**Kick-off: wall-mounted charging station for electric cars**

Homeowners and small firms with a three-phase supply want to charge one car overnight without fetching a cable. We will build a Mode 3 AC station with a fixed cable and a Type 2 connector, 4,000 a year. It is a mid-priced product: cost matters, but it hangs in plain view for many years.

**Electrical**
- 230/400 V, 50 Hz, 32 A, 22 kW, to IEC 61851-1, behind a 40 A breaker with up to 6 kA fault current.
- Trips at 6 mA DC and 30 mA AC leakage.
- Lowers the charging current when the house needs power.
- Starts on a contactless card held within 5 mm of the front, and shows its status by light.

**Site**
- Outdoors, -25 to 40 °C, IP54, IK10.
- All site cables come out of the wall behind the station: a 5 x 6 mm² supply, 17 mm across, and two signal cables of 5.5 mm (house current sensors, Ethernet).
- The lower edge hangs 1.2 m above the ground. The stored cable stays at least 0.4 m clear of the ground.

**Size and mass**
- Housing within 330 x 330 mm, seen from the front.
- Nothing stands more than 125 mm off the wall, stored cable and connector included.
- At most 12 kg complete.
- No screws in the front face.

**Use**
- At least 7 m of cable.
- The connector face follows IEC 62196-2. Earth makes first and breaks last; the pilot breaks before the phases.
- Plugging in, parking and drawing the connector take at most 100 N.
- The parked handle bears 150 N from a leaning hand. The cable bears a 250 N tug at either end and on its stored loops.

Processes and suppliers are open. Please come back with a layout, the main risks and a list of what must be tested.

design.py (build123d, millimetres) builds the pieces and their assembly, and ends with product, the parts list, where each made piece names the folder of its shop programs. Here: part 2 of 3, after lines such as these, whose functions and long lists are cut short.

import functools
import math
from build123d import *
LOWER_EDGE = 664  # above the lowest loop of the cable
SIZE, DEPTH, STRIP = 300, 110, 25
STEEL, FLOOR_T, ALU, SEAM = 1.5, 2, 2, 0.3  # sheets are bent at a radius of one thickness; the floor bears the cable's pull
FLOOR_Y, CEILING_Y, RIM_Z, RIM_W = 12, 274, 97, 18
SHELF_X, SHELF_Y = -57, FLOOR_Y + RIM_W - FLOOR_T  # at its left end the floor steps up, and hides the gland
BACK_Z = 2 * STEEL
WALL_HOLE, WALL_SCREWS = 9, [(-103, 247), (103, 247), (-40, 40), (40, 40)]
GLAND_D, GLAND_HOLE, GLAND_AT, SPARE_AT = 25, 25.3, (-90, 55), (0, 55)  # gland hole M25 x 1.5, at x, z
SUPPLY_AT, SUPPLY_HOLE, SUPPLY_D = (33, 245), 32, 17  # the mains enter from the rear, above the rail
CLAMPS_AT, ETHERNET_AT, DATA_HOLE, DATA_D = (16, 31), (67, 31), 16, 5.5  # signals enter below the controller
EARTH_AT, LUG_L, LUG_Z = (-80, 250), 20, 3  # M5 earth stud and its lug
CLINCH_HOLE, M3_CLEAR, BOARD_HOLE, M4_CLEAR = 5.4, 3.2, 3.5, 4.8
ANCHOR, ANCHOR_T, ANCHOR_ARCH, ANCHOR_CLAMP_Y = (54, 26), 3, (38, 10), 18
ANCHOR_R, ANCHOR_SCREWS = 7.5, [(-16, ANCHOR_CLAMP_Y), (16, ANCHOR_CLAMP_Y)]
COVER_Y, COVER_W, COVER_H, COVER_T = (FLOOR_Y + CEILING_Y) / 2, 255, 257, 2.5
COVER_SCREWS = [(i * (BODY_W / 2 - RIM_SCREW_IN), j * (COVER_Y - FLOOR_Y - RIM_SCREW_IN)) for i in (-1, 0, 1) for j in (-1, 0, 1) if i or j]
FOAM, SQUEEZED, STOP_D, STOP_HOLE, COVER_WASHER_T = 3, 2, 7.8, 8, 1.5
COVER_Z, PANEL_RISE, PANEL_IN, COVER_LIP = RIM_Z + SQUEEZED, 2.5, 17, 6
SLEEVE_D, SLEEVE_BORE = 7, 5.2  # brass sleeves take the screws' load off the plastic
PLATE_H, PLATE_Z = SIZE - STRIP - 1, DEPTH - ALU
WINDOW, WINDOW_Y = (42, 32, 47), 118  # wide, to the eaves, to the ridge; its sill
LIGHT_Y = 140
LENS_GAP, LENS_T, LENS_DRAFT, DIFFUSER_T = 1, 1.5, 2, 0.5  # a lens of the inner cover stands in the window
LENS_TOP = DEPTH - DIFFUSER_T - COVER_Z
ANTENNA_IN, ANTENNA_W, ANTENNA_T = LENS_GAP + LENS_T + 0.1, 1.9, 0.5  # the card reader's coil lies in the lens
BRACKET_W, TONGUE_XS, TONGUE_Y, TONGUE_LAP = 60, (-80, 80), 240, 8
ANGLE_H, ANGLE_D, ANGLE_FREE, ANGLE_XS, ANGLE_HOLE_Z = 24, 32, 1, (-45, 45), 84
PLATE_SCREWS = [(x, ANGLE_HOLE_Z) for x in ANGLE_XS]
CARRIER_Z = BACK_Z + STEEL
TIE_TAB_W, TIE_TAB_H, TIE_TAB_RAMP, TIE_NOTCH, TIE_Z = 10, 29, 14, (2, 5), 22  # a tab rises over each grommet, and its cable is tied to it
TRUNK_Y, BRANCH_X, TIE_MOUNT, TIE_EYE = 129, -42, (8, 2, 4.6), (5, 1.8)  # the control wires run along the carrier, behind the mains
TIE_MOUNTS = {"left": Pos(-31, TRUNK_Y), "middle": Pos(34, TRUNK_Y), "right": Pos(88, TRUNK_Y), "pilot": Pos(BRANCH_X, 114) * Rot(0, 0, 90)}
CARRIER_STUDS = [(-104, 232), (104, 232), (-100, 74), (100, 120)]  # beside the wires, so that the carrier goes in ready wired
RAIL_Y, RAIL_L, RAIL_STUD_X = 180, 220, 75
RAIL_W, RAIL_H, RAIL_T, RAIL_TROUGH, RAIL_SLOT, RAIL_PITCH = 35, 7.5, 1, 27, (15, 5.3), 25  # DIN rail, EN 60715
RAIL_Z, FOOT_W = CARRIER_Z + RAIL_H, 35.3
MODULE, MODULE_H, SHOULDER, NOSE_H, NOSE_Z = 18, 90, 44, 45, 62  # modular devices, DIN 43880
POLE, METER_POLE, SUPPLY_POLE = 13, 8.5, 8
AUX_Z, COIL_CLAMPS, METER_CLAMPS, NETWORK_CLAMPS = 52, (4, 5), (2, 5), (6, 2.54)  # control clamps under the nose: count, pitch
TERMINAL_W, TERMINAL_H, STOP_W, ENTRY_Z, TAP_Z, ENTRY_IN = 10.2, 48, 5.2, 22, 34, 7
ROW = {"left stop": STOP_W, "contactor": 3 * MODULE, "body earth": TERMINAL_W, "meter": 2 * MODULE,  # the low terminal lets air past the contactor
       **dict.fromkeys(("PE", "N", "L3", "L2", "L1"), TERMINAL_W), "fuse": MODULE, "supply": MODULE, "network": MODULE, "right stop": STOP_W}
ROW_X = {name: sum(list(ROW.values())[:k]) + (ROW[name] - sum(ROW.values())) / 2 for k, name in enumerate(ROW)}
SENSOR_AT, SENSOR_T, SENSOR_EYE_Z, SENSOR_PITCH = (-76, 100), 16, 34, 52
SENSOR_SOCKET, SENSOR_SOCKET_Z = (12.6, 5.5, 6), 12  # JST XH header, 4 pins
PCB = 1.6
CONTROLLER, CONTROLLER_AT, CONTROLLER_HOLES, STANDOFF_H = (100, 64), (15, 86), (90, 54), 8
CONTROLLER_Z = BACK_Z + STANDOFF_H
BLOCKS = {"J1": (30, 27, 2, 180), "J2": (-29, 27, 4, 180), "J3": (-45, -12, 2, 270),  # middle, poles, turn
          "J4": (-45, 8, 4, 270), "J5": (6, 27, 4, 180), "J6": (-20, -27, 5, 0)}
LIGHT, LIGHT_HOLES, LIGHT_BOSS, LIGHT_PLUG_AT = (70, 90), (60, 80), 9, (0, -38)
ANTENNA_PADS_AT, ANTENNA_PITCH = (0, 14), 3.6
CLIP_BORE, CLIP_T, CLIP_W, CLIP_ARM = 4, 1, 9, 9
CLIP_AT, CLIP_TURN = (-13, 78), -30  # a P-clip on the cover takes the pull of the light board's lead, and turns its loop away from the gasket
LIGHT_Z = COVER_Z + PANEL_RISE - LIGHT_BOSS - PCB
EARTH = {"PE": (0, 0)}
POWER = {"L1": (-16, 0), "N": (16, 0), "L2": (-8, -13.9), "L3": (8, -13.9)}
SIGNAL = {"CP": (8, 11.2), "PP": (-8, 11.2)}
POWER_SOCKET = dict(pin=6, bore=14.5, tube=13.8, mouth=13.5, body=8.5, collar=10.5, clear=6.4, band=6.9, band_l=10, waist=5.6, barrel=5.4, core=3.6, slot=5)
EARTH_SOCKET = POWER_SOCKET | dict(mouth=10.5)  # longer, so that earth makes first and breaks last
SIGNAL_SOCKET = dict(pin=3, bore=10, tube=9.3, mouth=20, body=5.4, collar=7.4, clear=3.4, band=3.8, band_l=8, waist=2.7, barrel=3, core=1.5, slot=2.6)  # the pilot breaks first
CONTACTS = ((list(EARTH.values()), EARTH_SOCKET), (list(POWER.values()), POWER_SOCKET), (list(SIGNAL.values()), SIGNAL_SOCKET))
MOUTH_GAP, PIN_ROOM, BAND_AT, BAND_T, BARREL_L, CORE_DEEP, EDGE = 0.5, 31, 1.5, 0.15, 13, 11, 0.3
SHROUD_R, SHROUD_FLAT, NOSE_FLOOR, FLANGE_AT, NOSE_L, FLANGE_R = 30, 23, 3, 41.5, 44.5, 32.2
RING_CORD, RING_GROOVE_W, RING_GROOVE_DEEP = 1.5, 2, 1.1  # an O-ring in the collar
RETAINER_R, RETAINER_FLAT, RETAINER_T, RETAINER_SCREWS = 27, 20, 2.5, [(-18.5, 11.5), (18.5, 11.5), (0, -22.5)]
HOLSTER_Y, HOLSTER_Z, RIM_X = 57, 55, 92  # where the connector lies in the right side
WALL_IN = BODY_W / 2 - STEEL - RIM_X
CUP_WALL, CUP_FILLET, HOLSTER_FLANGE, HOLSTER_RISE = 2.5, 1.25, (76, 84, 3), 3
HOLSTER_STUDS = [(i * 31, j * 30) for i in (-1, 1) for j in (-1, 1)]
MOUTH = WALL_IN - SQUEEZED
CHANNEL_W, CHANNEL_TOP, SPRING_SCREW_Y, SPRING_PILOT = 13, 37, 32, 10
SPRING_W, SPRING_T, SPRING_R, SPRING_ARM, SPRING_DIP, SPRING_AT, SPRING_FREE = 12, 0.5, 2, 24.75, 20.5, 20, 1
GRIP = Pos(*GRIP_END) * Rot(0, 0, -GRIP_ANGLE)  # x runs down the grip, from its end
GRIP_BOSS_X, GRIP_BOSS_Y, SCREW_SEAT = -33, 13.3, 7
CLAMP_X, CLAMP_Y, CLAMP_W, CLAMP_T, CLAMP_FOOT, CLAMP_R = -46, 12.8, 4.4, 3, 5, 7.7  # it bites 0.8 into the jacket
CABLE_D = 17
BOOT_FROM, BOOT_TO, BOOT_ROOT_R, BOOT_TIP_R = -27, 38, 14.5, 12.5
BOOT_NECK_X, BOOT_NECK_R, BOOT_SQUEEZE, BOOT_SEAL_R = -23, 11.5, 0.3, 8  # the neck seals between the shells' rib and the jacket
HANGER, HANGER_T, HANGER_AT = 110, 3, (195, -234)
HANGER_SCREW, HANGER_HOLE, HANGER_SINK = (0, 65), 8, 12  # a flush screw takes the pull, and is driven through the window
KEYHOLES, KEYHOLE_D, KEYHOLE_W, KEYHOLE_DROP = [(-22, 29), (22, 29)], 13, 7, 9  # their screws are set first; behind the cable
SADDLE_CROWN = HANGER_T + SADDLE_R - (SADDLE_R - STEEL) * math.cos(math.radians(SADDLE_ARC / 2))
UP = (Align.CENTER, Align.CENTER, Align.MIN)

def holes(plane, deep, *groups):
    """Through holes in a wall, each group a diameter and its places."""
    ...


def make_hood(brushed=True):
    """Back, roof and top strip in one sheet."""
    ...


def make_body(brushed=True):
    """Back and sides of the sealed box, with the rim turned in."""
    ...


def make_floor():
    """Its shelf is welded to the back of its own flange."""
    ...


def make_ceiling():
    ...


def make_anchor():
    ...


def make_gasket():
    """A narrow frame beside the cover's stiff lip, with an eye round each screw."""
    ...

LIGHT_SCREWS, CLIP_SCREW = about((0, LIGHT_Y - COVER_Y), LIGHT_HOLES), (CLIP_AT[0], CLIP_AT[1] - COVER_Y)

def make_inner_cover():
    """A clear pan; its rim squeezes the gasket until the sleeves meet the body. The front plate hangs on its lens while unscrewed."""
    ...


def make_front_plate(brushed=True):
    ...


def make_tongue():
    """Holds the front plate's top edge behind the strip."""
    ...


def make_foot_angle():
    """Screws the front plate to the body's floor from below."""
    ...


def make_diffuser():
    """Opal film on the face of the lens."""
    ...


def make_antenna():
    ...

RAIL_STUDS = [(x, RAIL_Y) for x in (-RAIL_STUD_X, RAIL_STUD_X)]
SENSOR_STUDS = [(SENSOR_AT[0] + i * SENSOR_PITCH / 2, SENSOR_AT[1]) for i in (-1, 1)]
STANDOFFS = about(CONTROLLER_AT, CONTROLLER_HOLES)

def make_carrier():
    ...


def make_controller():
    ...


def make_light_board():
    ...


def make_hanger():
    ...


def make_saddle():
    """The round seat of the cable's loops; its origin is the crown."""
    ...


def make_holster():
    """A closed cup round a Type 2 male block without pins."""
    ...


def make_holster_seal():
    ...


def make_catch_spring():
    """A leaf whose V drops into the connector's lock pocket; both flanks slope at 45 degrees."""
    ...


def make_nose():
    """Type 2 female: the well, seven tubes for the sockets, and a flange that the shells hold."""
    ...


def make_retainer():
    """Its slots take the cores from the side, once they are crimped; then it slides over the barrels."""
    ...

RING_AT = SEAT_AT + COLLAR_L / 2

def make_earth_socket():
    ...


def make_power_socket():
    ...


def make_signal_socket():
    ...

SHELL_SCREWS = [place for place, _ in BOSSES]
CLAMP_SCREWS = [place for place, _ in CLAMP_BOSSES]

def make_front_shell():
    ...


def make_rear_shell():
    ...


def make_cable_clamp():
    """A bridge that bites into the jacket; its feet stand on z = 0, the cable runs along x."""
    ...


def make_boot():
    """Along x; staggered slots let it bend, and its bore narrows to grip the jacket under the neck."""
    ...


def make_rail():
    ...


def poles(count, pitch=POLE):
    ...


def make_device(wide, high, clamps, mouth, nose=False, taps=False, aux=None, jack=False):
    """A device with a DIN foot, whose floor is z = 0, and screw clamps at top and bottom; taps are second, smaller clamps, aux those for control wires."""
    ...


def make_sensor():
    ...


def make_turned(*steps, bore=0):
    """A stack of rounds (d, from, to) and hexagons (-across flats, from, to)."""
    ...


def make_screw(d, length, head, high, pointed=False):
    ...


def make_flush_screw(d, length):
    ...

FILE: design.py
def make_band(size):
    """A louvred spring strip, rolled up with a gap so that it snaps into its groove; the pin opens its waist."""
    r, waist, length = size["band"] / 2, size["waist"] / 2, size["band_l"]
    with BuildPart() as band:
        with BuildSketch(Plane.XZ):
            Polygon((r, 0), (r, 1), (waist + BAND_T, length / 2), (r, length - 1), (r, length),
                    (r - BAND_T, length), (r - BAND_T, length - 1), (waist, length / 2), (r - BAND_T, 1), (r - BAND_T, 0), align=None)
        revolve(axis=Axis.Z, revolution_arc=320)
    return band.part


def make_anchor_clamp(wide=12, long=44):
    with BuildPart() as saddle:
        Box(long, wide, STEEL, align=UP)
        for r, mode in ((ANCHOR_R + STEEL, Mode.ADD), (ANCHOR_R, Mode.SUBTRACT)):
            Box(2 * r, wide, ANCHOR_R, align=UP, mode=mode)
            with Locations((0, 0, ANCHOR_R)):
                Cylinder(r, wide, 180, rotation=(90, 0, 0), align=(Align.CENTER, Align.MIN, Align.CENTER), mode=mode)
        holes(Plane.XY, STEEL, (M4_CLEAR, [(x, 0) for x, _ in ANCHOR_SCREWS]))
    return saddle.part


def make_resistor(lead=0.6, leg=5):
    """Its leads lie along the barrels of PE, at the origin, and PP, along x."""
    x0, x1 = (POWER_SOCKET["barrel"] + lead) / 2, math.hypot(*SIGNAL["PP"]) - (SIGNAL_SOCKET["barrel"] + lead) / 2
    with BuildPart() as resistor:
        with BuildLine(Plane.XZ):
            FilletPolyline((x0, -leg), (x0, 0), (x1, 0), (x1, -leg), radius=1)
        with BuildSketch(Plane((x0, 0, -leg))):
            Circle(lead / 2)
        sweep()
        with Locations(((x0 + x1) / 2, 0)):
            Cylinder(1.2, 6, rotation=(0, 90, 0))
    return resistor.part


def make_lug():
    with BuildPart() as lug:
        Cylinder(5, 1, align=UP)
        Box(LUG_L, 6, 1, align=(Align.MIN, Align.CENTER, Align.MIN))
        with Locations((LUG_L - 5, 0, LUG_Z)):
            Cylinder(2.8, 10, rotation=(0, 90, 0))
        Hole(2.65)
    return lug.part


def make_tie_mount():
    """Its shank fills a slot in the sheet, below z = 0; the wires lie along x on its round back."""
    long, wide, high = TIE_MOUNT
    with BuildPart() as mount:
        with BuildSketch(Plane.XZ):
            with Locations((0, (high - STEEL) / 2)):
                Rectangle(long, high + STEEL)
            with Locations((0, high / 2)):
                SlotOverall(*TIE_EYE, mode=Mode.SUBTRACT)
        extrude(amount=wide / 2, both=True)
        fillet(mount.edges().group_by(Axis.Z)[-1], 0.8)
    return mount.part


def make_lead_clip():
    """A P-clip round the y axis; its two tails lie toward -x, under the loop's middle."""
    r = CLIP_BORE / 2 + CLIP_T
    with BuildPart() as clip:
        with BuildSketch(Plane.XZ):
            Circle(r)
            with Locations((0, -r)):
                Rectangle(CLIP_ARM + CLIP_W / 2, 2 * CLIP_T, align=(Align.MAX, Align.MIN))
            Circle(CLIP_BORE / 2, mode=Mode.SUBTRACT)
        extrude(amount=CLIP_W / 2, both=True)
        holes(Plane.XY, -r, (M3_CLEAR, [(-CLIP_ARM, 0)]))
    return clip.part


# Places

WALL = Pos(0, 0, LOWER_EDGE) * Rot(90, 0, 0)
HANDLE = WALL * Pos(RIM_X, HOLSTER_Y, HOLSTER_Z)
AXIS = HANDLE * Rot(0, 90, 0)
COVER = WALL * Pos(0, COVER_Y, COVER_Z)
HOOK = WALL * Pos(*HANGER_AT)
ANCHOR_FACE = WALL * Pos(GLAND_AT[0], SHELF_Y + FLOOR_T, GLAND_AT[1] - ANCHOR_R)
CLIP = WALL * Pos(*CLIP_AT, LIGHT_Z + PCB + CLIP_BORE / 2 - CLIP_T) * Rot(0, 0, CLIP_TURN) * Pos(CLIP_ARM, 0)
FLIP, UPWARD, DOWNWARD = Rot(180, 0, 0), Rot(-90, 0, 0), Rot(90, 0, 0)


def on(frame, places, z, turn=Rot()):
    return [frame * Pos(*place, z) * turn for place in places]


def in_floor(places, y, turn):
    return [WALL * Pos(x, y, z) * turn for x, z in places]


def on_rail(*names):
    return [WALL * Pos(ROW_X[name], RAIL_Y, RAIL_Z) for name in names]


def spot(frame, *point):
    return (frame * Pos(*point)).position


def way(frame, *direction):
    return (spot(frame, *direction) - frame.position).normalized()


# The charging cable, in the wall's frame: down from the gland, four times over the saddle, up to the boot; 6.5 of its 8 m
LEAD_IN = [(-83, -92, 52), (-70, -206, 42), (-40, -385, 20), (8, -515, 11), (101, -622, 11)]
LOOPS = [  # bottom, right side, depth on the saddle, left side
    ((226, -655, 12), (377, -450, 14), 17, (18, -450, 29)), ((210, -646, 31), (366, -450, 36), 40, (17, -450, 50)),
    ((214, -640, 53), (367, -440, 58), 63, (19, -450, 72)), ((207, -626, 76), (355, -410, 82), 86, (16, -450, 94))]
LEAD_OUT = [(224, -635, 98), (349, -550, 94), (397, -444, 86), (404, -326, 76), (373, -186, 64), (321, -84, 57)]
JACKET_END = Vector(GLAND_AT[0], 62, GLAND_AT[1])


def quarter(level, upright):
    """Points of a quarter ellipse, from where it runs level to where it runs upright."""
    (x0, y0, z0), (x1, y1, z1) = level, upright
    return [(x0 + (x1 - x0) * math.sin(t), y1 + (y0 - y1) * math.cos(t), z0 + (z1 - z0) * t * 2 / math.pi) for t in (k * math.pi / 8 for k in range(5))]


def make_cable():
    """The stored length, from the jacket's end in the housing to the bottom of the last loop."""
    points = [(JACKET_END.X, 0, JACKET_END.Z), *LEAD_IN]
    for (bottom, right, depth, left), after in zip(LOOPS, [loop[0] for loop in LOOPS[1:]] + LEAD_OUT):
        top = (HANGER_AT[0], HANGER_AT[1] + SADDLE_CROWN + CABLE_D / 2, depth)
        points += quarter(bottom, right)[:-1] + quarter(top, right)[:0:-1] + quarter(top, left)[:-1] + quarter(after, left)[:0:-1]
    with BuildPart() as cable:
        with BuildLine():
            Line(JACKET_END, points[0])
            Spline(*points, LEAD_OUT[0], tangents=((0, -1, 0), (1, 0, 0)), tangent_scalars=(1, 1))
        with BuildSketch(Plane(JACKET_END, z_dir=(0, -1, 0))):
            Circle(CABLE_D / 2)
        sweep()
    return cable.part


# Wiring, in the wall's frame
AMPS, AUX_AMPS, PILOT_AMPS = 32, 0.2, 0.012
LIVE = ("L1", "L2", "L3", "N")
COLOURS = {"L1": "brown", "L2": "black", "L3": "grey", "N": "blue", "PE": "green-yellow", "CP": "white"}
LOADS = {**dict.fromkeys(LIVE, AMPS), "PE": 0, "CP": PILOT_AMPS}  # N carries what the phases leave unbalanced
NETS = {pin: f"{pin} switched" if pin in LIVE else pin for pin in COLOURS}  # of the charging cable
CORE_MM2 = {pin: 0.75 if pin == "CP" else 6 for pin in COLOURS}
TERMINALS = dict(zip(COLOURS, ("Phase terminal-1", "Phase terminal-2", "Phase terminal-3", "Neutral terminal-1", "Earth terminal-1")))
SOCKETS = {"PE": "Earth socket-1", **{pin: f"Power socket-{k}" for k, pin in enumerate(POWER, 1)}, "CP": "Signal socket-1"}
METER_XS, CONTACTOR_XS = dict(zip(LIVE, poles(4, METER_POLE))), dict(zip(LIVE, poles(4, -POLE)))
MAINS_Z, TAPS_Z, NOSES_Z = RAIL_Z + ENTRY_Z, RAIL_Z + TAP_Z, RAIL_Z + AUX_Z
TRUNK_Z, BLOCKS_Z = CARRIER_Z + TIE_MOUNT[2] + 2, CONTROLLER_Z + PCB + 3.5
GAP_X, GAP_Y = ROW_X["body earth"], 147  # control wires drop to the carrier between contactor and meter
LINK_OUT, LINK_Z, LINK_PITCH, LINK_SPLAY = 60, 62, 6, 3.5  # the links arch forward one over another, clear of the controller and of all screws
FERRULE_IN, PAST_CLAMP, SITE_JACKET_Z, IN_WALL = 3, 10, 36, 20
CORE_RING = 0.28  # radius on which the cores lie, in diameters of their cable


def led(*points, frame=WALL):
    return [spot(frame, *p) for p in points]


def dressed(*via, **more):
    return {"via": list(via), "dressed": True, **more}


def hold(at, along, frame=WALL, **how):
    return {"at": spot(frame, *at), "along": way(frame, *along), **how}


def end(copy, by, at, out, frame=WALL, **more):
    return {"on": copy, "by": by, "at": spot(frame, *at), "out": way(frame, *out), **more}


def clamp(copy, name, side, x=0, z=MAINS_Z, **more):
    """Ferrules in a device's upper (1) or lower (-1) clamps, counted from the left; one wire to a clamp."""
    high = NOSE_H if z == NOSES_Z else MODULE_H if ROW[name] >= MODULE else TERMINAL_H
    return end(copy, "ferrule", (ROW_X[name] + x, RAIL_Y + side * (high / 2 - FERRULE_IN), z), (0, side, 0), row=[1, 0, 0], **more)


def header(ref, board="Controller-1"):
    return {"board": board, "ref": ref}


def lay(frame, cores=("PE", "CP", *LIVE), d=CABLE_D):
    """Where a jacket ends, its cores lie in a ring round the frame's x axis."""
    return {name: spot(frame * Rot(360 * k / len(cores), 0, 0), 0, 0, CORE_RING * d) for k, name in enumerate(cores)}


def core(pin, start, finish):
    """A core of the charging cable, beyond its jacket."""
    return [NETS[pin], start, finish, f"{CORE_MM2[pin]} mm2 XLPE flex {COLOURS[pin]}", LOADS[pin]]


def link(name, net, mm2, amps, length, points, after="Board screw-4", **ends):
    """One mains wire, 450/750 V, cut, crimped and bent on a jig."""
    start, finish = ends
    return {"name": name, "after": after, "ends": ends, "runs": [dressed(start, length, *led(*points), finish)],
            "wires": [[net, f"{start}.1", f"{finish}.1", f"{mm2} mm2 XLPE flex {COLOURS[net.split()[0]]}", amps]]}


def control_wiring():
    """Laid on the bench before the mains, and behind them. The bus runs from the controller through the network module to the meter."""
    mounts = {name: hold((0, 0, TRUNK_Z), (1, 0, 0), WALL * place, tie=f"Tie mount-{k}") for k, (name, place) in enumerate(TIE_MOUNTS.items(), 1)}
    (j1, _), (j2, _), (_, j3), (_, j4), (j5, _), _ = ((CONTROLLER_AT[0] + x, CONTROLLER_AT[1] + y) for x, y, *_ in BLOCKS.values())
    side, socket = ROW_X["right stop"] + 1.5, (SENSOR_AT[0], SENSOR_AT[1] - SENSOR_T / 2, CARRIER_Z + SENSOR_SOCKET_Z)
    shoulder = lambda *xs: led(*((x, GAP_Y, NOSES_Z) for x in xs))
    return [
        {"name": "Control", "after": "Board screw-4",
         "ends": {"J2": header("J2"), "J3": header("J3"), "J5": header("J5"), "earth": clamp("Earth terminal-2", "body earth", -1, z=TAPS_Z),
                  "contactor": clamp("Contactor-1", "contactor", -1, z=NOSES_Z, pitch=COIL_CLAMPS[1]),  # mirror contact 22, 21; coil A2, A1
                  "meter": clamp("Meter-1", "meter", -1, z=NOSES_Z, pitch=METER_CLAMPS[1]),
                  "network": clamp("Network module-1", "network", -1, z=NOSES_Z, pitch=NETWORK_CLAMPS[1])},
         "holds": {"gap": hold((GAP_X, GAP_Y, TAPS_Z - 8), (0, 0, 1)), "foot": hold((GAP_X, GAP_Y - 9, TRUNK_Z), (0, 1, 0)), **mounts},
         "runs": [dressed("contactor", 62, *shoulder(ROW_X["contactor"], GAP_X), "gap"),
                  dressed("meter", 54, *shoulder(ROW_X["meter"], GAP_X), "gap", cover="twisted"),  # the pair keeps its twist in the bundle
                  dressed("earth", 12, *led((GAP_X, GAP_Y, TAPS_Z)), "gap", 33, *led((GAP_X, GAP_Y, TRUNK_Z)), "foot", 19, *led((GAP_X, TRUNK_Y, TRUNK_Z)),
                          "left", 22, *led((j2, TRUNK_Y, BLOCKS_Z)), "J2"),
                  dressed("foot", 24, "pilot", 58, *led((BRANCH_X, 92, TRUNK_Z), (-53, 85, TRUNK_Z), (-53, j3 - 1, BLOCKS_Z)), "J3"),
                  dressed("J5", 19, *led((j5, TRUNK_Y, BLOCKS_Z)), "middle", cover="twisted"),
                  dressed("left", 65, "middle", 54, "right", 91, *led((side, TRUNK_Y, TRUNK_Z)), *shoulder(side, ROW_X["network"]), "network", cover="twisted")],
         "wires": [["+12V", "J2.1", "contactor.4", "0.5 mm2 flex red", 0.35], ["COIL", "J2.2", "contactor.3", "0.5 mm2 flex violet", 0.35],
                   ["MIRROR", "J2.3", "contactor.2", "0.5 mm2 flex white", 0.001], ["GND", "J2.4", "contactor.1", "0.5 mm2 flex black", 0.001],
                   ["PE>GND", "earth.1", "J3.2", "0.75 mm2 flex green-yellow", PILOT_AMPS],  # the pilot's return
                   ["+12V", "J5.1", "network.1", "0.25 mm2 flex red", 0.13], ["GND", "J5.2", "network.2", "0.25 mm2 flex black", 0.13],
                   ["BUS_A", "J5.3", "network.3", "0.25 mm2 flex white", 0.03], ["BUS_B", "J5.4", "network.4", "0.25 mm2 flex orange", 0.03],
                   ["BUS_A", "network.5", "meter.1", "0.25 mm2 flex white", 0.03], ["BUS_B", "network.6", "meter.2", "0.25 mm2 flex orange", 0.03]]},
        {"name": "12 V feed", "after": "Board screw-4", "ends": {"J1": header("J1"), "supply": clamp("Power supply-1", "supply", -1, pitch=SUPPLY_POLE)},
         "runs": [dressed("supply", 56, *led((ROW_X["supply"], 124, MAINS_Z), (70, 124, 18), (57, 131, 18), (j1, 131, BLOCKS_Z)), "J1", cover="twisted")],
         "wires": [["VIN", "supply.1", "J1.1", "0.5 mm2 flex red", 0.8], ["GND", "supply.2", "J1.2", "0.5 mm2 flex black", 0.8]]},
        {"name": "Sensor lead", "after": "Board screw-4", "ends": {"J4": header("J4"), "sensor": end("Leakage sensor-1", "JST XH 4", socket, (0, -1, 0), row=[-1, 0, 0])},
         "runs": [dressed("sensor", 56, *led((SENSOR_AT[0], 76, BLOCKS_Z), (-64, 76, BLOCKS_Z), (-50, j4, BLOCKS_Z)), "J4", cover="twisted")],
         "wires": [[net, f"J4.{k}", f"sensor.{k}", f"0.25 mm2 flex {colour}", amps]
                   for k, (net, colour, amps) in enumerate((("+12V", "red", 0.03), ("GND", "black", 0.03), ("FAULT", "white", 0.001), ("TEST", "orange", 0.001)), 1)]}]


def mains_wiring():
    """Terminals to meter to contactor, the fused branch to the 12 V supply, and the body's earth; all are clamped on the bench."""
    def arch(side, x0, x1, layer):
        y, z, splay = RAIL_Y + side * LINK_OUT, LINK_Z + layer * LINK_PITCH, LINK_SPLAY * (1 - layer / 3)  # narrow arches bulge, to keep their radius
        return (x0, y, MAINS_Z), (x0 + splay, y, z), (x1 - splay, y, z), (x1, y, MAINS_Z)

    links = []
    for k, (pin, lower, upper) in enumerate(zip(LIVE, (192, 163, 134, 105), (86, 118, 150, 182))):
        meter, contactor = ROW_X["meter"] + METER_XS[pin], ROW_X["contactor"] + CONTACTOR_XS[pin]
        links += [link(f"Meter feed {pin}", pin, 6, AMPS, lower, arch(-1, ROW_X[pin], meter, 3 - k),
                       terminal=clamp(TERMINALS[pin], pin, -1), meter=clamp("Meter-1", "meter", -1, METER_XS[pin])),
                  link(f"Contactor feed {pin}", f"{pin} metered", 6, AMPS, upper, arch(1, meter, contactor, k),
                       meter=clamp("Meter-1", "meter", 1, METER_XS[pin]), contactor=clamp("Contactor-1", "contactor", 1, CONTACTOR_XS[pin]))]
    fuse, supply, (neutral, live) = ROW_X["fuse"], ROW_X["supply"], poles(2, SUPPLY_POLE)
    lug = Vector(EARTH_AT[0] + LUG_L, EARTH_AT[1], BACK_Z + LUG_Z)
    below, above, over = RAIL_Y - 56.5, RAIL_Y + 61, RAIL_Z + SHOULDER + 3  # where the thin wires turn
    return links + [
        link("Fuse feed", "L1", 2.5, AUX_AMPS, 50, [(ROW_X["L1"], below, TAPS_Z), (fuse, below, MAINS_Z)],  # it bears what a 40 A breaker lets through
             tap=clamp(TERMINALS["L1"], "L1", -1, z=TAPS_Z), fuse=clamp("Fuse terminal-1", "fuse", -1)),
        link("Auxiliary live", "L1 fused", 1.5, AUX_AMPS, 43, [(fuse, above, MAINS_Z), (supply + live, above, MAINS_Z)],
             fuse=clamp("Fuse terminal-1", "fuse", 1), supply=clamp("Power supply-1", "supply", 1, live)),
        link("Auxiliary neutral", "N", 1.5, AUX_AMPS, 111, [(ROW_X["N"], 214.5, TAPS_Z), (ROW_X["L3"], 213, over), (66, 210, over), (68, 235, over), (supply + neutral, 235, MAINS_Z)],
             tap=clamp(TERMINALS["N"], "N", 1, z=TAPS_Z), supply=clamp("Power supply-1", "supply", 1, neutral)),
        link("Earth bond", "PE", 6, 0, 77, [(GAP_X, lug.Y, MAINS_Z), (GAP_X, lug.Y, lug.Z)], after="Earth terminal-2",  # before the meter closes the gap
             terminal=clamp("Earth terminal-2", "body earth", 1), stud=end("Earth stud-1", "ring M5", lug, (1, 0, 0), drawn="Earth lug-1", after="Earth lug-1"))]


def station_end():
    """The charging cable's cores in the box. Phases and neutral pass the leakage sensor; earth stays outside it and is longest, so that it lets go last."""
    x, eye, earth = JACKET_END.X, Vector(*SENSOR_AT, CARRIER_Z + SENSOR_EYE_Z), ROW_X["PE"]
    y, z = 109, 64  # earth crosses before the sensor, below the links
    clamps = {**{pin: f"contactor.{4 - k}" for k, pin in enumerate(LIVE)}, "PE": "earth.1", "CP": "J3.1"}
    return {"name": "Charging cable at the station", "after": "Anchor screw-2",
            "ends": {"jacket": end("Charging cable-1", "lead", JACKET_END, (0, 1, 0), pins=lay(WALL * Pos(JACKET_END) * Rot(0, 0, 90))), "J3": header("J3"),
                     "contactor": clamp("Contactor-1", "contactor", -1, pitch=POLE), "earth": clamp(TERMINALS["PE"], "PE", -1)},
            "runs": [dressed("jacket", 81, *led(eye - (0, 11, 0), eye + (0, SENSOR_T / 2, 0)), "contactor"),
                     dressed("jacket", 200, *led((x, 84, z), (x, y, z), (earth, y, z), (earth, y, MAINS_Z)), "earth"),
                     dressed("jacket", 95, *led((x, 76, JACKET_END.Z), (-48, 76, JACKET_END.Z), (-48, 76, BLOCKS_Z)), "J3")],
            "wires": [core(pin, f"jacket.{pin}", to) for pin, to in clamps.items()]}


def connector_end():
    """The same cable from its last loop on. Its cores are crimped in the sockets, and sleeved through the handle's knee; earth takes the longer way."""
    grip = HANDLE * GRIP
    stripped = grip * Pos(CLAMP_X - PAST_CLAMP, 0) * UPWARD
    barrels = {pin: end("Nose-1", "bullet", (*(EARTH | POWER | SIGNAL)[pin], NOSE_L + BARREL_L), (0, 0, 1), AXIS,
                        drawn=socket, mm2=CORE_MM2[pin], amps=2 if pin == "CP" else AMPS) for pin, socket in SOCKETS.items()}
    return {"name": "Charging cable at the connector", "after": "Boot-1",
            "ends": {"coil": end("Charging cable-1", "lead", LEAD_OUT[0], (1, 0, 0), after="Charging cable-1"),  # the cable runs on unbroken here
                     "jacket": hold((0, 0, 0), (-1, 0, 0), stripped, by="strip", on="Rear shell-1", pins=lay(stripped)), **barrels},
            "holds": {"boot": hold((BOOT_NECK_X, 0, 0), (1, 0, 0), grip, by="Boot-1"), "clamp": hold((CLAMP_X, 0, 0), (1, 0, 0), grip, by="Cable clamp-1", after="Clamp screw-2"),
                      "fan": hold((90, -6, 0), (1, 0, 0), HANDLE)},
            "runs": [["coil", 766, *led(*LEAD_OUT[1:]), spot(grip, BOOT_TO, 0, 0), "boot", BOOT_NECK_X - CLAMP_X, "clamp", PAST_CLAMP, "jacket"],
                     dressed("jacket", 56, spot(HANDLE, 110.5, -6, 0), "fan", cover="sleeve"),
                     *(["fan", length, pin] for pin, length in {"L1": 39, "L2": 36, "L3": 36, "N": 39, "CP": 40}.items()),
                     dressed("jacket", 102, spot(stripped, -4, 0, 0), *led((128, -9, 0), (108, 4, 4), (88, 11, 4), (68, 0, 0), frame=HANDLE), "PE")],
            "cables": [{"kind": "5x6 + 0.75 XLPE flex cable, black", "d": CABLE_D, "from": "coil", "to": "jacket",
                        "cores": [[net, pin, pin, f"{COLOURS[pin]} {CORE_MM2[pin]} mm2", LOADS[pin]] for pin, net in NETS.items()]}],
            "wires": [core(pin, f"jacket.{pin}", f"{pin}.1") for pin in SOCKETS]}


def cover_wiring():
    """The reader coil's own ends, and the light board's lead, whose loop lets the cover be held aside while it is plugged into the controller."""
    ridge = (0, WINDOW_Y + WINDOW[2] - 6, COVER_Z + LENS_TOP - LENS_T - ANTENNA_T)
    loop = led((-22, 50, 90), (-46, 46, 84), (-52, 70, 78), (-24, 84, 72), (12, 76, 64), (34, 64, 46))
    pins = (("+12V", "red", 0.25), ("+3V3", "orange", 0.01), ("GND", "black", 0.26), ("SDA", "white", 0.001), ("SCL", "yellow", 0.001),
            ("RED", "brown", 0.001), ("GREEN", "green", 0.001), ("BLUE", "blue", 0.001))
    return [
        {"name": "Antenna tails", "after": "Short screw-7",
         "ends": {"coil": end("Antenna-1", "lead", ridge, (0, 0, -1), row=[1, 0, 0], pitch=ANTENNA_PITCH), "J2": header("J2", "Light board-1")},
         "runs": [["coil", 16, "J2"]], "wires": [[net, f"coil.{k}", f"J2.{k}", "AWG26 enamel brown", 0.4] for k, net in enumerate(("LOOP2", "LOOP1"), 1)]},
        {"name": "Cover lead", "after": "Clip screw-1", "ends": {"J1": header("J1", "Light board-1"), "J7": header("J7")},
         "holds": {"clip": hold((0, 0, 0), (0, 1, 0), CLIP, by="Lead clip-1")},
         "runs": [{"via": ["J1", 22, "clip", 210, *loop, "J7"], "cover": "grey sleeve"}],
         "wires": [[net, f"J7.{k}", f"J1.{k}", f"AWG26 flex {colour}", amps] for k, (net, colour, amps) in enumerate(pins, 1)]}]

def site_wiring():
    """The installer's three cables come out of the wall, each through its grommet, and are tied to the carrier's tabs."""
    def entry(name, place, kind, d, ends, runs, cores=()):
        wall, last = {"by": "open", "at": spot(WALL, *place, -IN_WALL), "out": way(WALL, 0, 0, 1)}, "jacket" if cores else "jack"
        if cores:  # the jacket ends beyond its tie
            stripped = WALL * Pos(*place, SITE_JACKET_Z) * Rot(0, -90, 0)
            ends = {"jacket": hold((0, 0, 0), (1, 0, 0), stripped, by="strip", on="Carrier-1", pins=lay(stripped, [net for net, *_ in cores], d)), **ends}
            runs = [["tab", SITE_JACKET_Z - BACK_Z - TIE_Z, "jacket"], *runs]
        return {"name": name, "after": "Wall screw-4", "ends": {"wall": wall, **ends}, "holds": {"tab": hold((*place, BACK_Z + TIE_Z), (0, 0, 1), tie="Carrier-1")},
                "runs": [["wall", IN_WALL + BACK_Z + TIE_Z, "tab"], *runs],
                "cables": [{"kind": kind, "d": d, "from": "wall", "to": last, "cores": [[net, net, net, colour, amps] for net, _, _, colour, amps in cores]}],
                "wires": [[net, f"{last}.{net}", to, f"{size} {colour}", amps] for net, to, size, colour, amps in cores]}

    jack = end("Network module-1", "RJ45", (ROW_X["network"], RAIL_Y - MODULE_H / 2, MAINS_Z), (0, -1, 0), row=[1, 0, 0], fitted_in_place=True)  # T568B
    return [
        entry("Supply", SUPPLY_AT, "5x6 XLPE cable, grey", SUPPLY_D, {pin: clamp(copy, pin, 1) for pin, copy in TERMINALS.items()},
              [dressed("jacket", length, *led((*SUPPLY_AT, 62), (ROW_X[pin], 220, 62), (ROW_X[pin], 221, MAINS_Z)), pin) for pin, length in zip(TERMINALS, (78, 76, 78, 83, 90))],
              [(pin, f"{pin}.1", "6 mm2 XLPE", COLOURS[pin], LOADS[pin]) for pin in TERMINALS]),
        entry("Current clamps", CLAMPS_AT, "5x0.25 screened cable, grey", DATA_D, {"J6": header("J6")},  # its screen is earthed in the switchboard
              [dressed("jacket", 62, *led((*CLAMPS_AT, 43), (-5, 34, 43), (-5, 38, BLOCKS_Z)), "J6")],
              [(net, f"J6.{k}", "0.25 mm2", colour, 0.05) for k, (net, colour) in enumerate(zip(("CT1", "CT2", "CT3", "CT4", "MID"), ("white", "brown", "green", "yellow", "grey")), 1)]),
        entry("Ethernet", ETHERNET_AT, "Cat6", DATA_D, {"jack": jack}, [["tab", 112, *led((68, 40, 48), (72, 62, 53), (82, 85, 43)), "jack"]])]


def copies(name, first, last=None):
    return [f"{name}-{k}" for k in (range(first, last + 1) if last else range(1, first + 1))]


def put(names, *moves):
    """A step of assembly; the moves lead from the piece's place outward, in the wall's frame."""
    return {"put": [names] if isinstance(names, str) else names, **({"path": [spot(WALL, *m) - WALL.position for m in moves]} if moves else {})}


if __name__ == "__main__":
    power_socket, signal_socket, tongue, foot_angle = make_power_socket(), make_signal_socket(), make_tongue(), make_foot_angle()
    power_band, signal_band = make_band(POWER_SOCKET), make_band(SIGNAL_SOCKET)
    power_ring, signal_ring = (Torus((bore + RING_CORD) / 2, RING_CORD / 2) for bore in (8, 5))
    clinch_nut, m4_nut = make_turned((5.4, -0.9, 0), (7.9, 0, 2), bore=4), make_turned((-7, 0, 3.2), bore=4)
    blind_nut = make_turned((5.4, -1.4, 0), (7.9, 0, 2), (5.2, 2, 5.4), bore=4) + make_turned((5.2, 5.4, 9.8))
    holster_nut, cover_washer = make_turned((-7, 0, 3.2), (6.6, 3.2, 5), bore=4), make_turned((10, 0, COVER_WASHER_T), bore=4.3)
    short_stud, long_stud = make_turned((4, 0, 8)), make_turned((4, 0, 15))
    m4_washer, lock_washer = make_turned((9, 0, 0.8), bore=4.3), make_turned((10, 0, 1), bore=5.3)
    standoff, sealing_washer = make_turned((CLINCH_HOLE, 0, STANDOFF_H), bore=3), make_turned((16, 0, 2), bore=6.4)
    sleeve, plate_washer = make_turned((SLEEVE_D, -SQUEEZED, COVER_T), bore=SLEEVE_BORE), make_turned((8, 0, 0.8), bore=4.3)
    cover_screw, plate_screw = (make_screw(4, length, 7.6, 2.2) for length in (10, 8))
    m3_screw, wall_screw = make_screw(3, 6, 5.6, 2.4), make_screw(6.3, 60, 12, 5.2, True)
    short_screw, clamp_screw, shell_screw = (make_screw(2.9, length, 5.5, 2.4, True) for length in (9.5, 13, 16))
    gland = make_turned((GLAND_D, -10, 0), (-33, 0, 5), (27, 5, 9), (-31, 9, 23), (27, 23, 29), bore=CABLE_D)
    locknut = make_turned((-32, 0, 6), bore=GLAND_D)
    rim_nuts = [COVER * Pos(x, y, -SQUEEZED - (STEEL if x or y > 0 else FLOOR_T)) * FLIP for x, y in COVER_SCREWS]  # one sits in the floor's flange
    terminal, end_stop = make_device(TERMINAL_W, TERMINAL_H, [0], 7, taps=True), make_device(STOP_W, TERMINAL_H, [], 0)
    data_grommet, tie_mount = make_turned((21, -1.5, 0), (DATA_HOLE, 0, STEEL), (21, STEEL, 4), bore=DATA_D), make_tie_mount()
    assembly = Compound(children=[
        WALL * make_hood(),  # Hood-1
        WALL * make_body(),  # Body-1
        WALL * Pos(0, FLOOR_Y) * make_floor(),  # Floor-1
        WALL * Pos(0, CEILING_Y) * Rot(0, 0, 180) * make_ceiling(),  # Ceiling-1
        ANCHOR_FACE * Pos(0, 0, -ANCHOR_T) * make_anchor(),  # Anchor-1
        ANCHOR_FACE * Pos(0, ANCHOR_CLAMP_Y) * make_anchor_clamp(),  # Anchor clamp-1
        *[p * plate_screw for p in on(ANCHOR_FACE, ANCHOR_SCREWS, STEEL)],  # Anchor screw
        *[p * clinch_nut for p in rim_nuts + on(ANCHOR_FACE, ANCHOR_SCREWS, -ANCHOR_T, FLIP)],  # Clinch nut
        *[p * blind_nut for p in in_floor(PLATE_SCREWS, FLOOR_Y + FLOOR_T, UPWARD)],  # Blind nut
        *[p * short_stud for p in on(WALL, CARRIER_STUDS, STEEL) + on(WALL, RAIL_STUDS + SENSOR_STUDS, BACK_Z)],  # Stud
        *[p * long_stud for p in on(AXIS, HOLSTER_STUDS, WALL_IN + STEEL, FLIP)],  # Holster stud
        WALL * Pos(*EARTH_AT, STEEL) * make_turned((5, 0, 12)),  # Earth stud-1
        WALL * Pos(*EARTH_AT, BACK_Z) * make_lug(),  # Earth lug-1
        WALL * Pos(*EARTH_AT, BACK_Z + 1) * lock_washer,  # Lock washer-1
        WALL * Pos(*EARTH_AT, BACK_Z + 2) * make_turned((-8, 0, 4.7), bore=5),  # Earth nut-1
        in_floor([GLAND_AT], SHELF_Y, DOWNWARD)[0] * gland,  # Gland-1
        in_floor([SPARE_AT], FLOOR_Y, DOWNWARD)[0] * make_turned((GLAND_D, -10, 0), (30, 0, 4)),  # Gland plug-1
        *[p * locknut for p in in_floor([GLAND_AT], SHELF_Y + FLOOR_T, UPWARD) + in_floor([SPARE_AT], FLOOR_Y + FLOOR_T, UPWARD)],  # Locknut
        WALL * Pos(*SUPPLY_AT, STEEL) * make_turned((38, -1.5, 0), (SUPPLY_HOLE, 0, STEEL), (38, STEEL, 4), (24, 4, 9), bore=SUPPLY_D),  # Supply grommet-1
        *[p * data_grommet for p in on(WALL, [CLAMPS_AT, ETHERNET_AT], STEEL)],  # Data grommet
        AXIS * make_holster(),  # Holster-1
        AXIS * Pos(0, 0, WALL_IN - FOAM) * make_holster_seal(),  # Holster seal-1
        AXIS * make_catch_spring(),  # Catch spring-1
        AXIS * Pos(0, SPRING_SCREW_Y, SPRING_T) * short_screw,  # Spring screw-1
        *[p * m4_washer for p in on(AXIS, HOLSTER_STUDS, MOUTH - HOLSTER_FLANGE[2], FLIP) + on(WALL, RAIL_STUDS, CARRIER_Z + RAIL_T)],  # Washer
        *[p * holster_nut for p in on(AXIS, HOLSTER_STUDS, MOUTH - HOLSTER_FLANGE[2] - 0.8, FLIP)],  # Holster nut
        *[p * m4_nut for p in on(WALL, RAIL_STUDS, CARRIER_Z + RAIL_T + 0.8) + on(WALL, SENSOR_STUDS, CARRIER_Z + 2) + on(WALL, CARRIER_STUDS, CARRIER_Z)],  # Nut
        WALL * Pos(0, 0, BACK_Z) * make_carrier(),  # Carrier-1
        *[WALL * Pos(0, 0, CARRIER_Z) * p * tie_mount for p in TIE_MOUNTS.values()],  # Tie mount
        WALL * Pos(0, RAIL_Y, CARRIER_Z) * make_rail(),  # Rail-1
        *[p * terminal for p in on_rail("L1", "L2", "L3")],  # Phase terminal
        on_rail("N")[0] * terminal,  # Neutral terminal-1
        *[p * terminal for p in on_rail("PE", "body earth")],  # Earth terminal
        on_rail("fuse")[0] * make_device(MODULE, MODULE_H, [0], 7, True),  # Fuse terminal-1
        *[p * end_stop for p in on_rail("left stop", "right stop")],  # End stop
        on_rail("contactor")[0] * make_device(ROW["contactor"], MODULE_H, poles(4), 7, True, aux=COIL_CLAMPS),  # Contactor-1
        on_rail("meter")[0] * make_device(ROW["meter"], MODULE_H, poles(4, METER_POLE), 7, True, aux=METER_CLAMPS),  # Meter-1
        on_rail("supply")[0] * make_device(MODULE, MODULE_H, poles(2, SUPPLY_POLE), 4, True),  # Power supply-1
        on_rail("network")[0] * make_device(MODULE, MODULE_H, [], 0, True, aux=NETWORK_CLAMPS, jack=True),  # Network module-1
        WALL * Pos(*SENSOR_AT, CARRIER_Z) * make_sensor(),  # Leakage sensor-1
        *[p * standoff for p in on(WALL, STANDOFFS, BACK_Z)],  # Standoff
        WALL * Pos(*CONTROLLER_AT, CONTROLLER_Z) * make_controller(),  # Controller-1
        *[p * m3_screw for p in on(WALL, STANDOFFS, CONTROLLER_Z + PCB)],  # Board screw
        *[p * sealing_washer for p in on(WALL, WALL_SCREWS, BACK_Z)],  # Sealing washer
        *[p * wall_screw for p in on(WALL, WALL_SCREWS, BACK_Z + 2) + on(HOOK, KEYHOLES, HANGER_T)],  # Wall screw
        HOOK * Pos(*HANGER_SCREW, HANGER_T) * make_flush_screw(6, 60),  # Hanger screw-1
        COVER * Pos(0, 0, -SQUEEZED) * make_gasket(),  # Gasket-1
        COVER * make_inner_cover(),  # Inner cover-1
        *[p * sleeve for p in on(COVER, COVER_SCREWS, 0)],  # Cover sleeve
        WALL * Pos(0, WINDOW_Y, COVER_Z + LENS_TOP) * make_diffuser(),  # Diffuser-1
        WALL * Pos(0, WINDOW_Y, COVER_Z + LENS_TOP - LENS_T - ANTENNA_T) * make_antenna(),  # Antenna-1
        WALL * Pos(0, LIGHT_Y, LIGHT_Z) * make_light_board(),  # Light board-1
        CLIP * make_lead_clip(),  # Lead clip-1
        COVER * Pos(*CLIP_SCREW, PANEL_RISE - LIGHT_BOSS - 2 * CLIP_T) * FLIP * short_screw,  # Clip screw-1
        *[p * cover_washer for p in on(COVER, COVER_SCREWS, COVER_T)],  # Cover washer
        *[p * cover_screw for p in on(COVER, COVER_SCREWS, COVER_T + COVER_WASHER_T)],  # Cover screw
        *[p * plate_washer for p in in_floor(PLATE_SCREWS, FLOOR_Y - ALU, DOWNWARD)],  # Plate washer
        *[p * plate_screw for p in in_floor(PLATE_SCREWS, FLOOR_Y - ALU - 0.8, DOWNWARD)],  # Plate screw
        WALL * Pos(0, 0, PLATE_Z) * make_front_plate(),  # Front plate-1
        *[WALL * Pos(x, TONGUE_Y, PLATE_Z - ALU) * tongue for x in TONGUE_XS],  # Tongue
        *[WALL * Pos(x, 0) * foot_angle for x in ANGLE_XS],  # Foot angle
        HOOK * make_hanger(),  # Hanger-1
        HOOK * Pos(0, SADDLE_CROWN, HANGER / 2) * make_saddle(),  # Saddle-1
        WALL * make_cable(),  # Charging cable-1
        AXIS * make_nose(),  # Nose-1
        AXIS * Pos(0, 0, EARTH_SOCKET["mouth"]) * make_earth_socket(),  # Earth socket-1
        *[p * power_socket for p in on(AXIS, POWER.values(), POWER_SOCKET["mouth"])],  # Power socket
        *[p * signal_socket for p in on(AXIS, SIGNAL.values(), SIGNAL_SOCKET["mouth"])],  # Signal socket
        *[p * power_band for places, size in CONTACTS[:2] for p in on(AXIS, places, size["mouth"] + BAND_AT)],  # Power band
        *[p * signal_band for p in on(AXIS, SIGNAL.values(), SIGNAL_SOCKET["mouth"] + BAND_AT)],  # Signal band
        *[p * power_ring for p in on(AXIS, (EARTH | POWER).values(), RING_AT)],  # Power ring
        *[p * signal_ring for p in on(AXIS, SIGNAL.values(), RING_AT)],  # Signal ring
        AXIS * Pos(0, 0, NOSE_L) * make_retainer(),  # Retainer-1
        AXIS * Pos(0, 0, NOSE_L + BARREL_L - 1) * Rot(0, 0, Vector(SIGNAL["PP"]).get_angle(Vector(1, 0))) * make_resistor(),  # Coding resistor-1
        HANDLE * make_front_shell(),  # Front shell-1
        HANDLE * make_rear_shell(),  # Rear shell-1
        HANDLE * GRIP * Pos(CLAMP_X, 0, -CLAMP_T) * make_cable_clamp(),  # Cable clamp-1
        HANDLE * GRIP * make_boot(),  # Boot-1
        *[p * short_screw for p in on(AXIS, RETAINER_SCREWS, NOSE_L + RETAINER_T) + on(COVER, LIGHT_SCREWS, LIGHT_Z - COVER_Z, FLIP)],  # Short screw
        *[p * clamp_screw for p in on(HANDLE, CLAMP_SCREWS, CLAMP_FOOT - CLAMP_T)],  # Clamp screw
        *[p * shell_screw for p in on(HANDLE, SHELL_SCREWS, -SCREW_SEAT, FLIP)],  # Shell screw
    ])

    GREY, WHITE, BLACK = "#3a3b3d paint", "#f1f0ec paint", "#232324 plastic"
    made = {
        **dict.fromkeys(("Hood", "Body", "Floor", "Ceiling", "Anchor", "Saddle"), ("galvanised steel DX51D", GREY)),
        "Hanger": ("galvanised steel S250GD", GREY),  # a tug on the loops bends it at the heel
        "Carrier": ("galvanised steel DX51D", "zinc steel"),
        "Front plate": ("aluminium 5052-H32", WHITE), "Tongue": ("aluminium 5052-H32", WHITE), "Foot angle": ("aluminium 5052-H32", WHITE),
        "Catch spring": ("stainless spring steel 301", "stainless steel"), "Antenna": ("copper winding", "copper"),
        "Inner cover": ("PC V0", "clear"), "Diffuser": ("PC", "#ffffff plastic"), "Gasket": ("foam", "black foam"), "Holster seal": ("foam", "black foam"),
        "Holster": ("PA6-GF30 V0", BLACK), "Nose": ("PA6-GF30 V0", BLACK), "Retainer": ("PA6-GF30 V0", BLACK), "Cable clamp": ("PA6-GF30 V0", BLACK),
        "Front shell": ("PA6-GF30 V0", BLACK), "Rear shell": ("PA6-GF30 V0", BLACK), "Boot": ("TPU", BLACK),
        **dict.fromkeys(("Earth socket", "Power socket", "Signal socket"), ("brass C260", "silver")),
        "Controller": ("FR4", "green plastic"), "Light board": ("FR4", "white plastic")}
    standard = {
        "Clinch nut": "CLINCH M4", "Stud": "STUD M4x8", "Holster stud": "STUD M4x15", "Earth stud": "STUD M5x12", "Anchor screw": "ISO7380 M4x8",
        "Washer": "ISO7089 M4", "Nut": "ISO4032 M4", "Holster nut": "ISO10511 M4", "Earth nut": "ISO4032 M5", "Board screw": "ISO7045 M3x6",
        "Cover screw": "ISO7380 M4x10", "Plate screw": "ISO7380 M4x8", "Wall screw": "TAPPING 6.3x60", "Spring screw": "TAPPING 2.9x9.5",
        "Short screw": "TAPPING 2.9x9.5", "Clip screw": "TAPPING 2.9x9.5", "Clamp screw": "TAPPING 2.9x13", "Shell screw": "TAPPING 2.9x16",
        "Hanger screw": "WOOD 6x60", "Power ring": "ORING 8x1.5", "Signal ring": "ORING 5x1.5"}
    units = {  # name, material, colour, grams
        "Gland": ("cable gland M25 x 1.5 IP68 with strain relief, for 13 to 18", "PA6", "black plastic", 22),
        "Locknut": ("gland locknut M25 x 1.5", "PA6", "black plastic", 4),
        "Gland plug": ("blanking plug M25 x 1.5 IP68", "PA6", "black plastic", 6),
        "Anchor clamp": ("two-hole saddle clamp 15", "galvanised steel DX51D", "zinc steel", 9),
        "Cover sleeve": ("knurled compression limiter 5.2 x 7 x 4.5", "brass C360", "brass", 0.7),
        "Standoff": ("self-clinching standoff M3 x 8, body 5.4", "free-cutting steel 11SMnPb30", "zinc steel", 1),
        "Power band": ("louvre contact band for a pin of 6, 70 A", "beryllium copper", "silver", 0.2),
        "Signal band": ("louvre contact band for a pin of 3", "beryllium copper", "silver", 0.1),
        "Plate washer": ("toothed lock washer DIN 6798 A4.3", "stainless spring steel 301", "stainless steel", 0.2),
        "Supply grommet": ("membrane grommet 32 IP67", "rubber EPDM", "black rubber", 6),
        "Data grommet": ("membrane grommet 16 IP67", "rubber EPDM", "black rubber", 2),
        "Sealing washer": ("bonded sealing washer 6.4 x 16, stainless and EPDM", "stainless steel 304", "stainless steel", 2),
        "Cover washer": ("bonded sealing washer 4.3 x 10, stainless and EPDM", "stainless steel 304", "stainless steel", 0.5),
        "Blind nut": ("closed-end self-clinching nut M4", "cold-heading steel C10C", "zinc steel", 1.5),
        "Lock washer": ("toothed lock washer DIN 6798 A5.3", "spring steel", "zinc steel", 0.3),
        "Earth lug": ("ring lug M5 for 6 mm2", "copper", "tin", 3),
        "Rail": ("DIN rail 35 x 7.5 slotted, 220 long", "galvanised steel DX51D", "zinc steel", 75),
        "Phase terminal": ("rail terminal 16 mm2 1000 V 57 A with tap clamps for 2.5 mm2", "PA6 V0", "grey plastic", 22),
        "Neutral terminal": ("rail terminal 16 mm2 1000 V 57 A with tap clamps for 2.5 mm2, blue", "PA6 V0", "blue plastic", 22),
        "Earth terminal": ("earth terminal 16 mm2 with tap clamps for 2.5 mm2, its foot clamps the rail", "PA6 V0", "#a8c020 plastic", 28),
        "Fuse terminal": ("modular fuse holder with fuse 10 x 38 gG 2 A 500 V 120 kA", "PA6 V0", "light grey plastic", 65),
        "End stop": ("snap-on end stop for DIN rail", "PA6 V0", "grey plastic", 5),
        "Contactor": ("modular contactor 4 NO 40 A 400 V with mirror contact, coil 12 V DC 4 W", "PA6 V0", "light grey plastic", 380),
        "Meter": ("energy meter 3 x 230/400 V 45 A class 1, two modules, isolated RS-485 with termination, 1 W", "PC V0", "light grey plastic", 170),
        "Power supply": ("rail power supply 230 V to 12 V 1.25 A, trimmed to 12.4 V", "PC V0", "dark grey plastic", 78),
        "Network module": ("network module 2.4 GHz and 100BASE-T, RS-485 in and out, 12 V 1.5 W", "PC V0", "light grey plastic", 60),
        "Leakage sensor": ("residual current sensor 6 mA DC 30 mA AC, 12 V 0.3 W, JST XH header", "PBT-GF30 V0", "black plastic", 45),
        "Charging cable": ("charging cable EN 50620 5 x 6 + 0.75 mm2, 450/750 V, 90 C, 8 m", "rubber", "black rubber", 3100),  # without its free end
        "Tie mount": ("self-clinching cable tie mount for a slot 8 x 2", "sintered steel", "zinc steel", 0.6),
        "Lead clip": ("P-clip 4", "PA6 V0", "black plastic", 0.5),
        "Coding resistor": ("resistor 220 ohm 0.5 W", "ceramic", "blue plastic", 0.3)}
    pieces = {name: {"folder": name.lower().replace(" ", "_"), "material": material, "finish": finish} for name, (material, finish) in made.items()}
    pieces |= {name: {"bought": size} for name, size in standard.items()}
    pieces |= {name: dict(zip(("bought", "material", "finish", "grams"), unit)) for name, unit in units.items()}
    pieces["Catch spring"]["flexible"] = pieces["Power band"]["flexible"] = pieces["Signal band"]["flexible"] = True
    pieces["Holster stud"]["finish"] = pieces["Wall screw"]["finish"] = pieces["Hanger screw"]["finish"] = GREY  # only their heads are coated
    pieces["Cover screw"]["finish"] = pieces["Plate screw"]["finish"] = "stainless steel"
    pieces["Standoff"]["threads"] = [{"male": False, "d": 3, "pitch": 0.5, "from": [0, 0, STANDOFF_H], "to": [0, 0, 0]}]
    pieces["Gland"]["threads"] = pieces["Gland plug"]["threads"] = [{"male": True, "d": GLAND_D, "pitch": 1.5, "from": [0, 0, 0], "to": [0, 0, -10]}]
    pieces["Blind nut"]["threads"] = [{"male": False, "d": 4, "pitch": 0.7, "from": [0, 0, -1.4], "to": [0, 0, 5.4]}]
    pieces["Locknut"]["threads"] = [{"male": False, "d": GLAND_D, "pitch": 1.5, "from": [0, 0, 0], "to": [0, 0, 6]}]

    devices = ["End stop-1", "Contactor-1", "Earth terminal-2", "Meter-1", "Earth terminal-1", "Neutral terminal-1", *copies("Phase terminal", 3)[::-1],
               "Fuse terminal-1", "Power supply-1", "Network module-1", "End stop-2"]
    sockets = ["Earth socket-1", *copies("Power socket", 4), *copies("Signal socket", 2)]
    bands, rings = (copies(f"Power {kind}", 5) + copies(f"Signal {kind}", 2) for kind in ("band", "ring"))
    brackets, grommets = copies("Tongue", 2) + copies("Foot angle", 2), ["Supply grommet-1", *copies("Data grommet", 2)]
    OUT, BACK, RIGHT, ABOVE, BELOW = (0, 0, 130), (0, 0, -130), (130, 0, 0), (0, 40, 0), (0, -40, 0)
    product = {
        "name": "Wall-mounted EV charging station",
        "yearly": 4000,
        "pieces": pieces,
        "bodies": {"station": ["Hood-1"],
                   "connector": ["Nose-1", *sockets, *bands, *rings, "Retainer-1", "Coding resistor-1", "Front shell-1", "Rear shell-1", "Cable clamp-1", "Boot-1",
                                 *copies("Short screw", 3), *copies("Clamp screw", 2), *copies("Shell screw", 5)]},
        "joins": [
            ["Body-1", "Hood-1", "weld"], *([name, "Front plate-1", "weld"] for name in brackets),  # spot welds
            ["Floor-1", "Body-1", "weld"], ["Ceiling-1", "Body-1", "weld"], ["Anchor-1", "Floor-1", "weld"], ["Saddle-1", "Hanger-1", "weld"],  # TIG, on bared steel
            *([name, "Inner cover-1", "glue"] for name in ("Diffuser-1", "Antenna-1", "Gasket-1")),
            *([name, "Inner cover-1", "press"] for name in copies("Cover sleeve", 8)),  # pressed in hot
            ["Front shell-1", "Rear shell-1", "glue"], ["Nose-1", "Front shell-1", "glue"], ["Nose-1", "Rear shell-1", "glue"],  # sealant, against rain
            ["Coding resistor-1", "Earth socket-1", "solder"], ["Coding resistor-1", "Signal socket-2", "solder"],
            # Nuts, studs, standoffs and tie mounts are clinched: the sheet flows into a groove in each
            *([f"Clinch nut-{k + 1}", "Body-1" if x else "Floor-1" if y < 0 else "Ceiling-1", "press"] for k, (x, y) in enumerate(COVER_SCREWS)),
            *([name, "Floor-1", "press"] for name in copies("Blind nut", 2)), *([name, "Anchor-1", "press"] for name in copies("Clinch nut", 9, 10)),
            *([name, "Body-1", "press"] for name in copies("Stud", 4) + copies("Holster stud", 4) + ["Earth stud-1"]),
            *([name, "Carrier-1", "press"] for name in copies("Stud", 5, 8) + copies("Standoff", 4) + copies("Tie mount", len(TIE_MOUNTS))),
            *([name, "Rail-1", "snap"] for name in devices),  # earth terminals are then screwed tight
            *([name, "Body-1", "snap"] for name in grommets),
            *([band, socket, "snap"] for band, socket in zip(bands, sockets)),
            ["Charging cable-1", "Anchor clamp-1", "clamp"], ["Boot-1", "Front shell-1", "clamp"], ["Boot-1", "Rear shell-1", "clamp"],
            ["Charging cable-1", "Gland-1", "press"]],  # the dome nut squeezes the gland's insert onto it
        "joints": [{"name": "draw", "type": "slide", "on": "station", "moves": "connector", "at": AXIS.position, "axis": [1, 0, 0], "range": [0, 40],
                    "comes_out": True, "holds_by": ["Catch spring-1", "Nose-1"]}],
        "stops": [{"joint": "draw", "at": 0, "between": ["Nose-1", "Holster-1"]}],
        "bends": [["Catch spring-1", "Nose-1"]],
        "harnesses": [*control_wiring(), *mains_wiring(), station_end(), connector_end(), *cover_wiring(), *site_wiring()],

        "order": [
            put("Body-1"), put(copies("Clinch nut", 2, 3) + copies("Clinch nut", 6, 8), (0, 0, -5), (0, SIZE, 0)),
            put(copies("Stud", 4) + ["Earth stud-1"], BACK), put(copies("Holster stud", 4), RIGHT),
            {"group": "anchor", "steps": [put("Anchor-1"), put(copies("Clinch nut", 9, 10), BACK)]},
            {"group": "floor", "steps": [put("Floor-1"), put("Clinch nut-4", BACK), put(copies("Blind nut", 2), ABOVE), put("@anchor", ABOVE)]},
            put("@floor", (0, -70, 0)), put("Clinch nut-1", (0, 0, -5), BELOW),
            {"group": "ceiling", "steps": [put("Ceiling-1"), put("Clinch nut-5", BACK)]}, put("@ceiling", (0, 60, 0)),
            put("Hood-1", ABOVE, BACK),
            put(grommets[0], OUT), put(grommets[1:], (0, 0, 20), ABOVE, OUT),
            put("Locknut-1", OUT), put("Locknut-2", ABOVE, OUT), put(["Gland-1", "Gland plug-1"], (0, -60, 0)),
            {"group": "holster", "steps": [put("Holster-1"), put("Catch spring-1", RIGHT), put("Spring screw-1", RIGHT), put("Holster seal-1", RIGHT)]},
            put("@holster", (-25, 0, 0), ABOVE, OUT),
            put(copies("Washer", 4), (-60, 0, 0), ABOVE, OUT), put(copies("Holster nut", 4), (-60, 0, 0), ABOVE, OUT),
            {"group": "carrier", "steps": [
                put("Carrier-1"), put(copies("Stud", 5, 8) + copies("Standoff", 4) + copies("Tie mount", len(TIE_MOUNTS)), BACK),
                put("Rail-1", OUT), put(copies("Washer", 5, 6), OUT), put(copies("Nut", 2), OUT),
                *(put(name, OUT) for name in devices),
                put("Leakage sensor-1", OUT), put(copies("Nut", 3, 4), OUT), put("Controller-1", OUT), put(copies("Board screw", 4), OUT)]},
            put("@carrier", OUT), put(copies("Nut", 5, 8), OUT),
            put("Earth lug-1", OUT), put("Lock washer-1", OUT), put("Earth nut-1", OUT),
            put(copies("Sealing washer", 4), OUT), put(copies("Wall screw", 4), (0, 0, 180)),
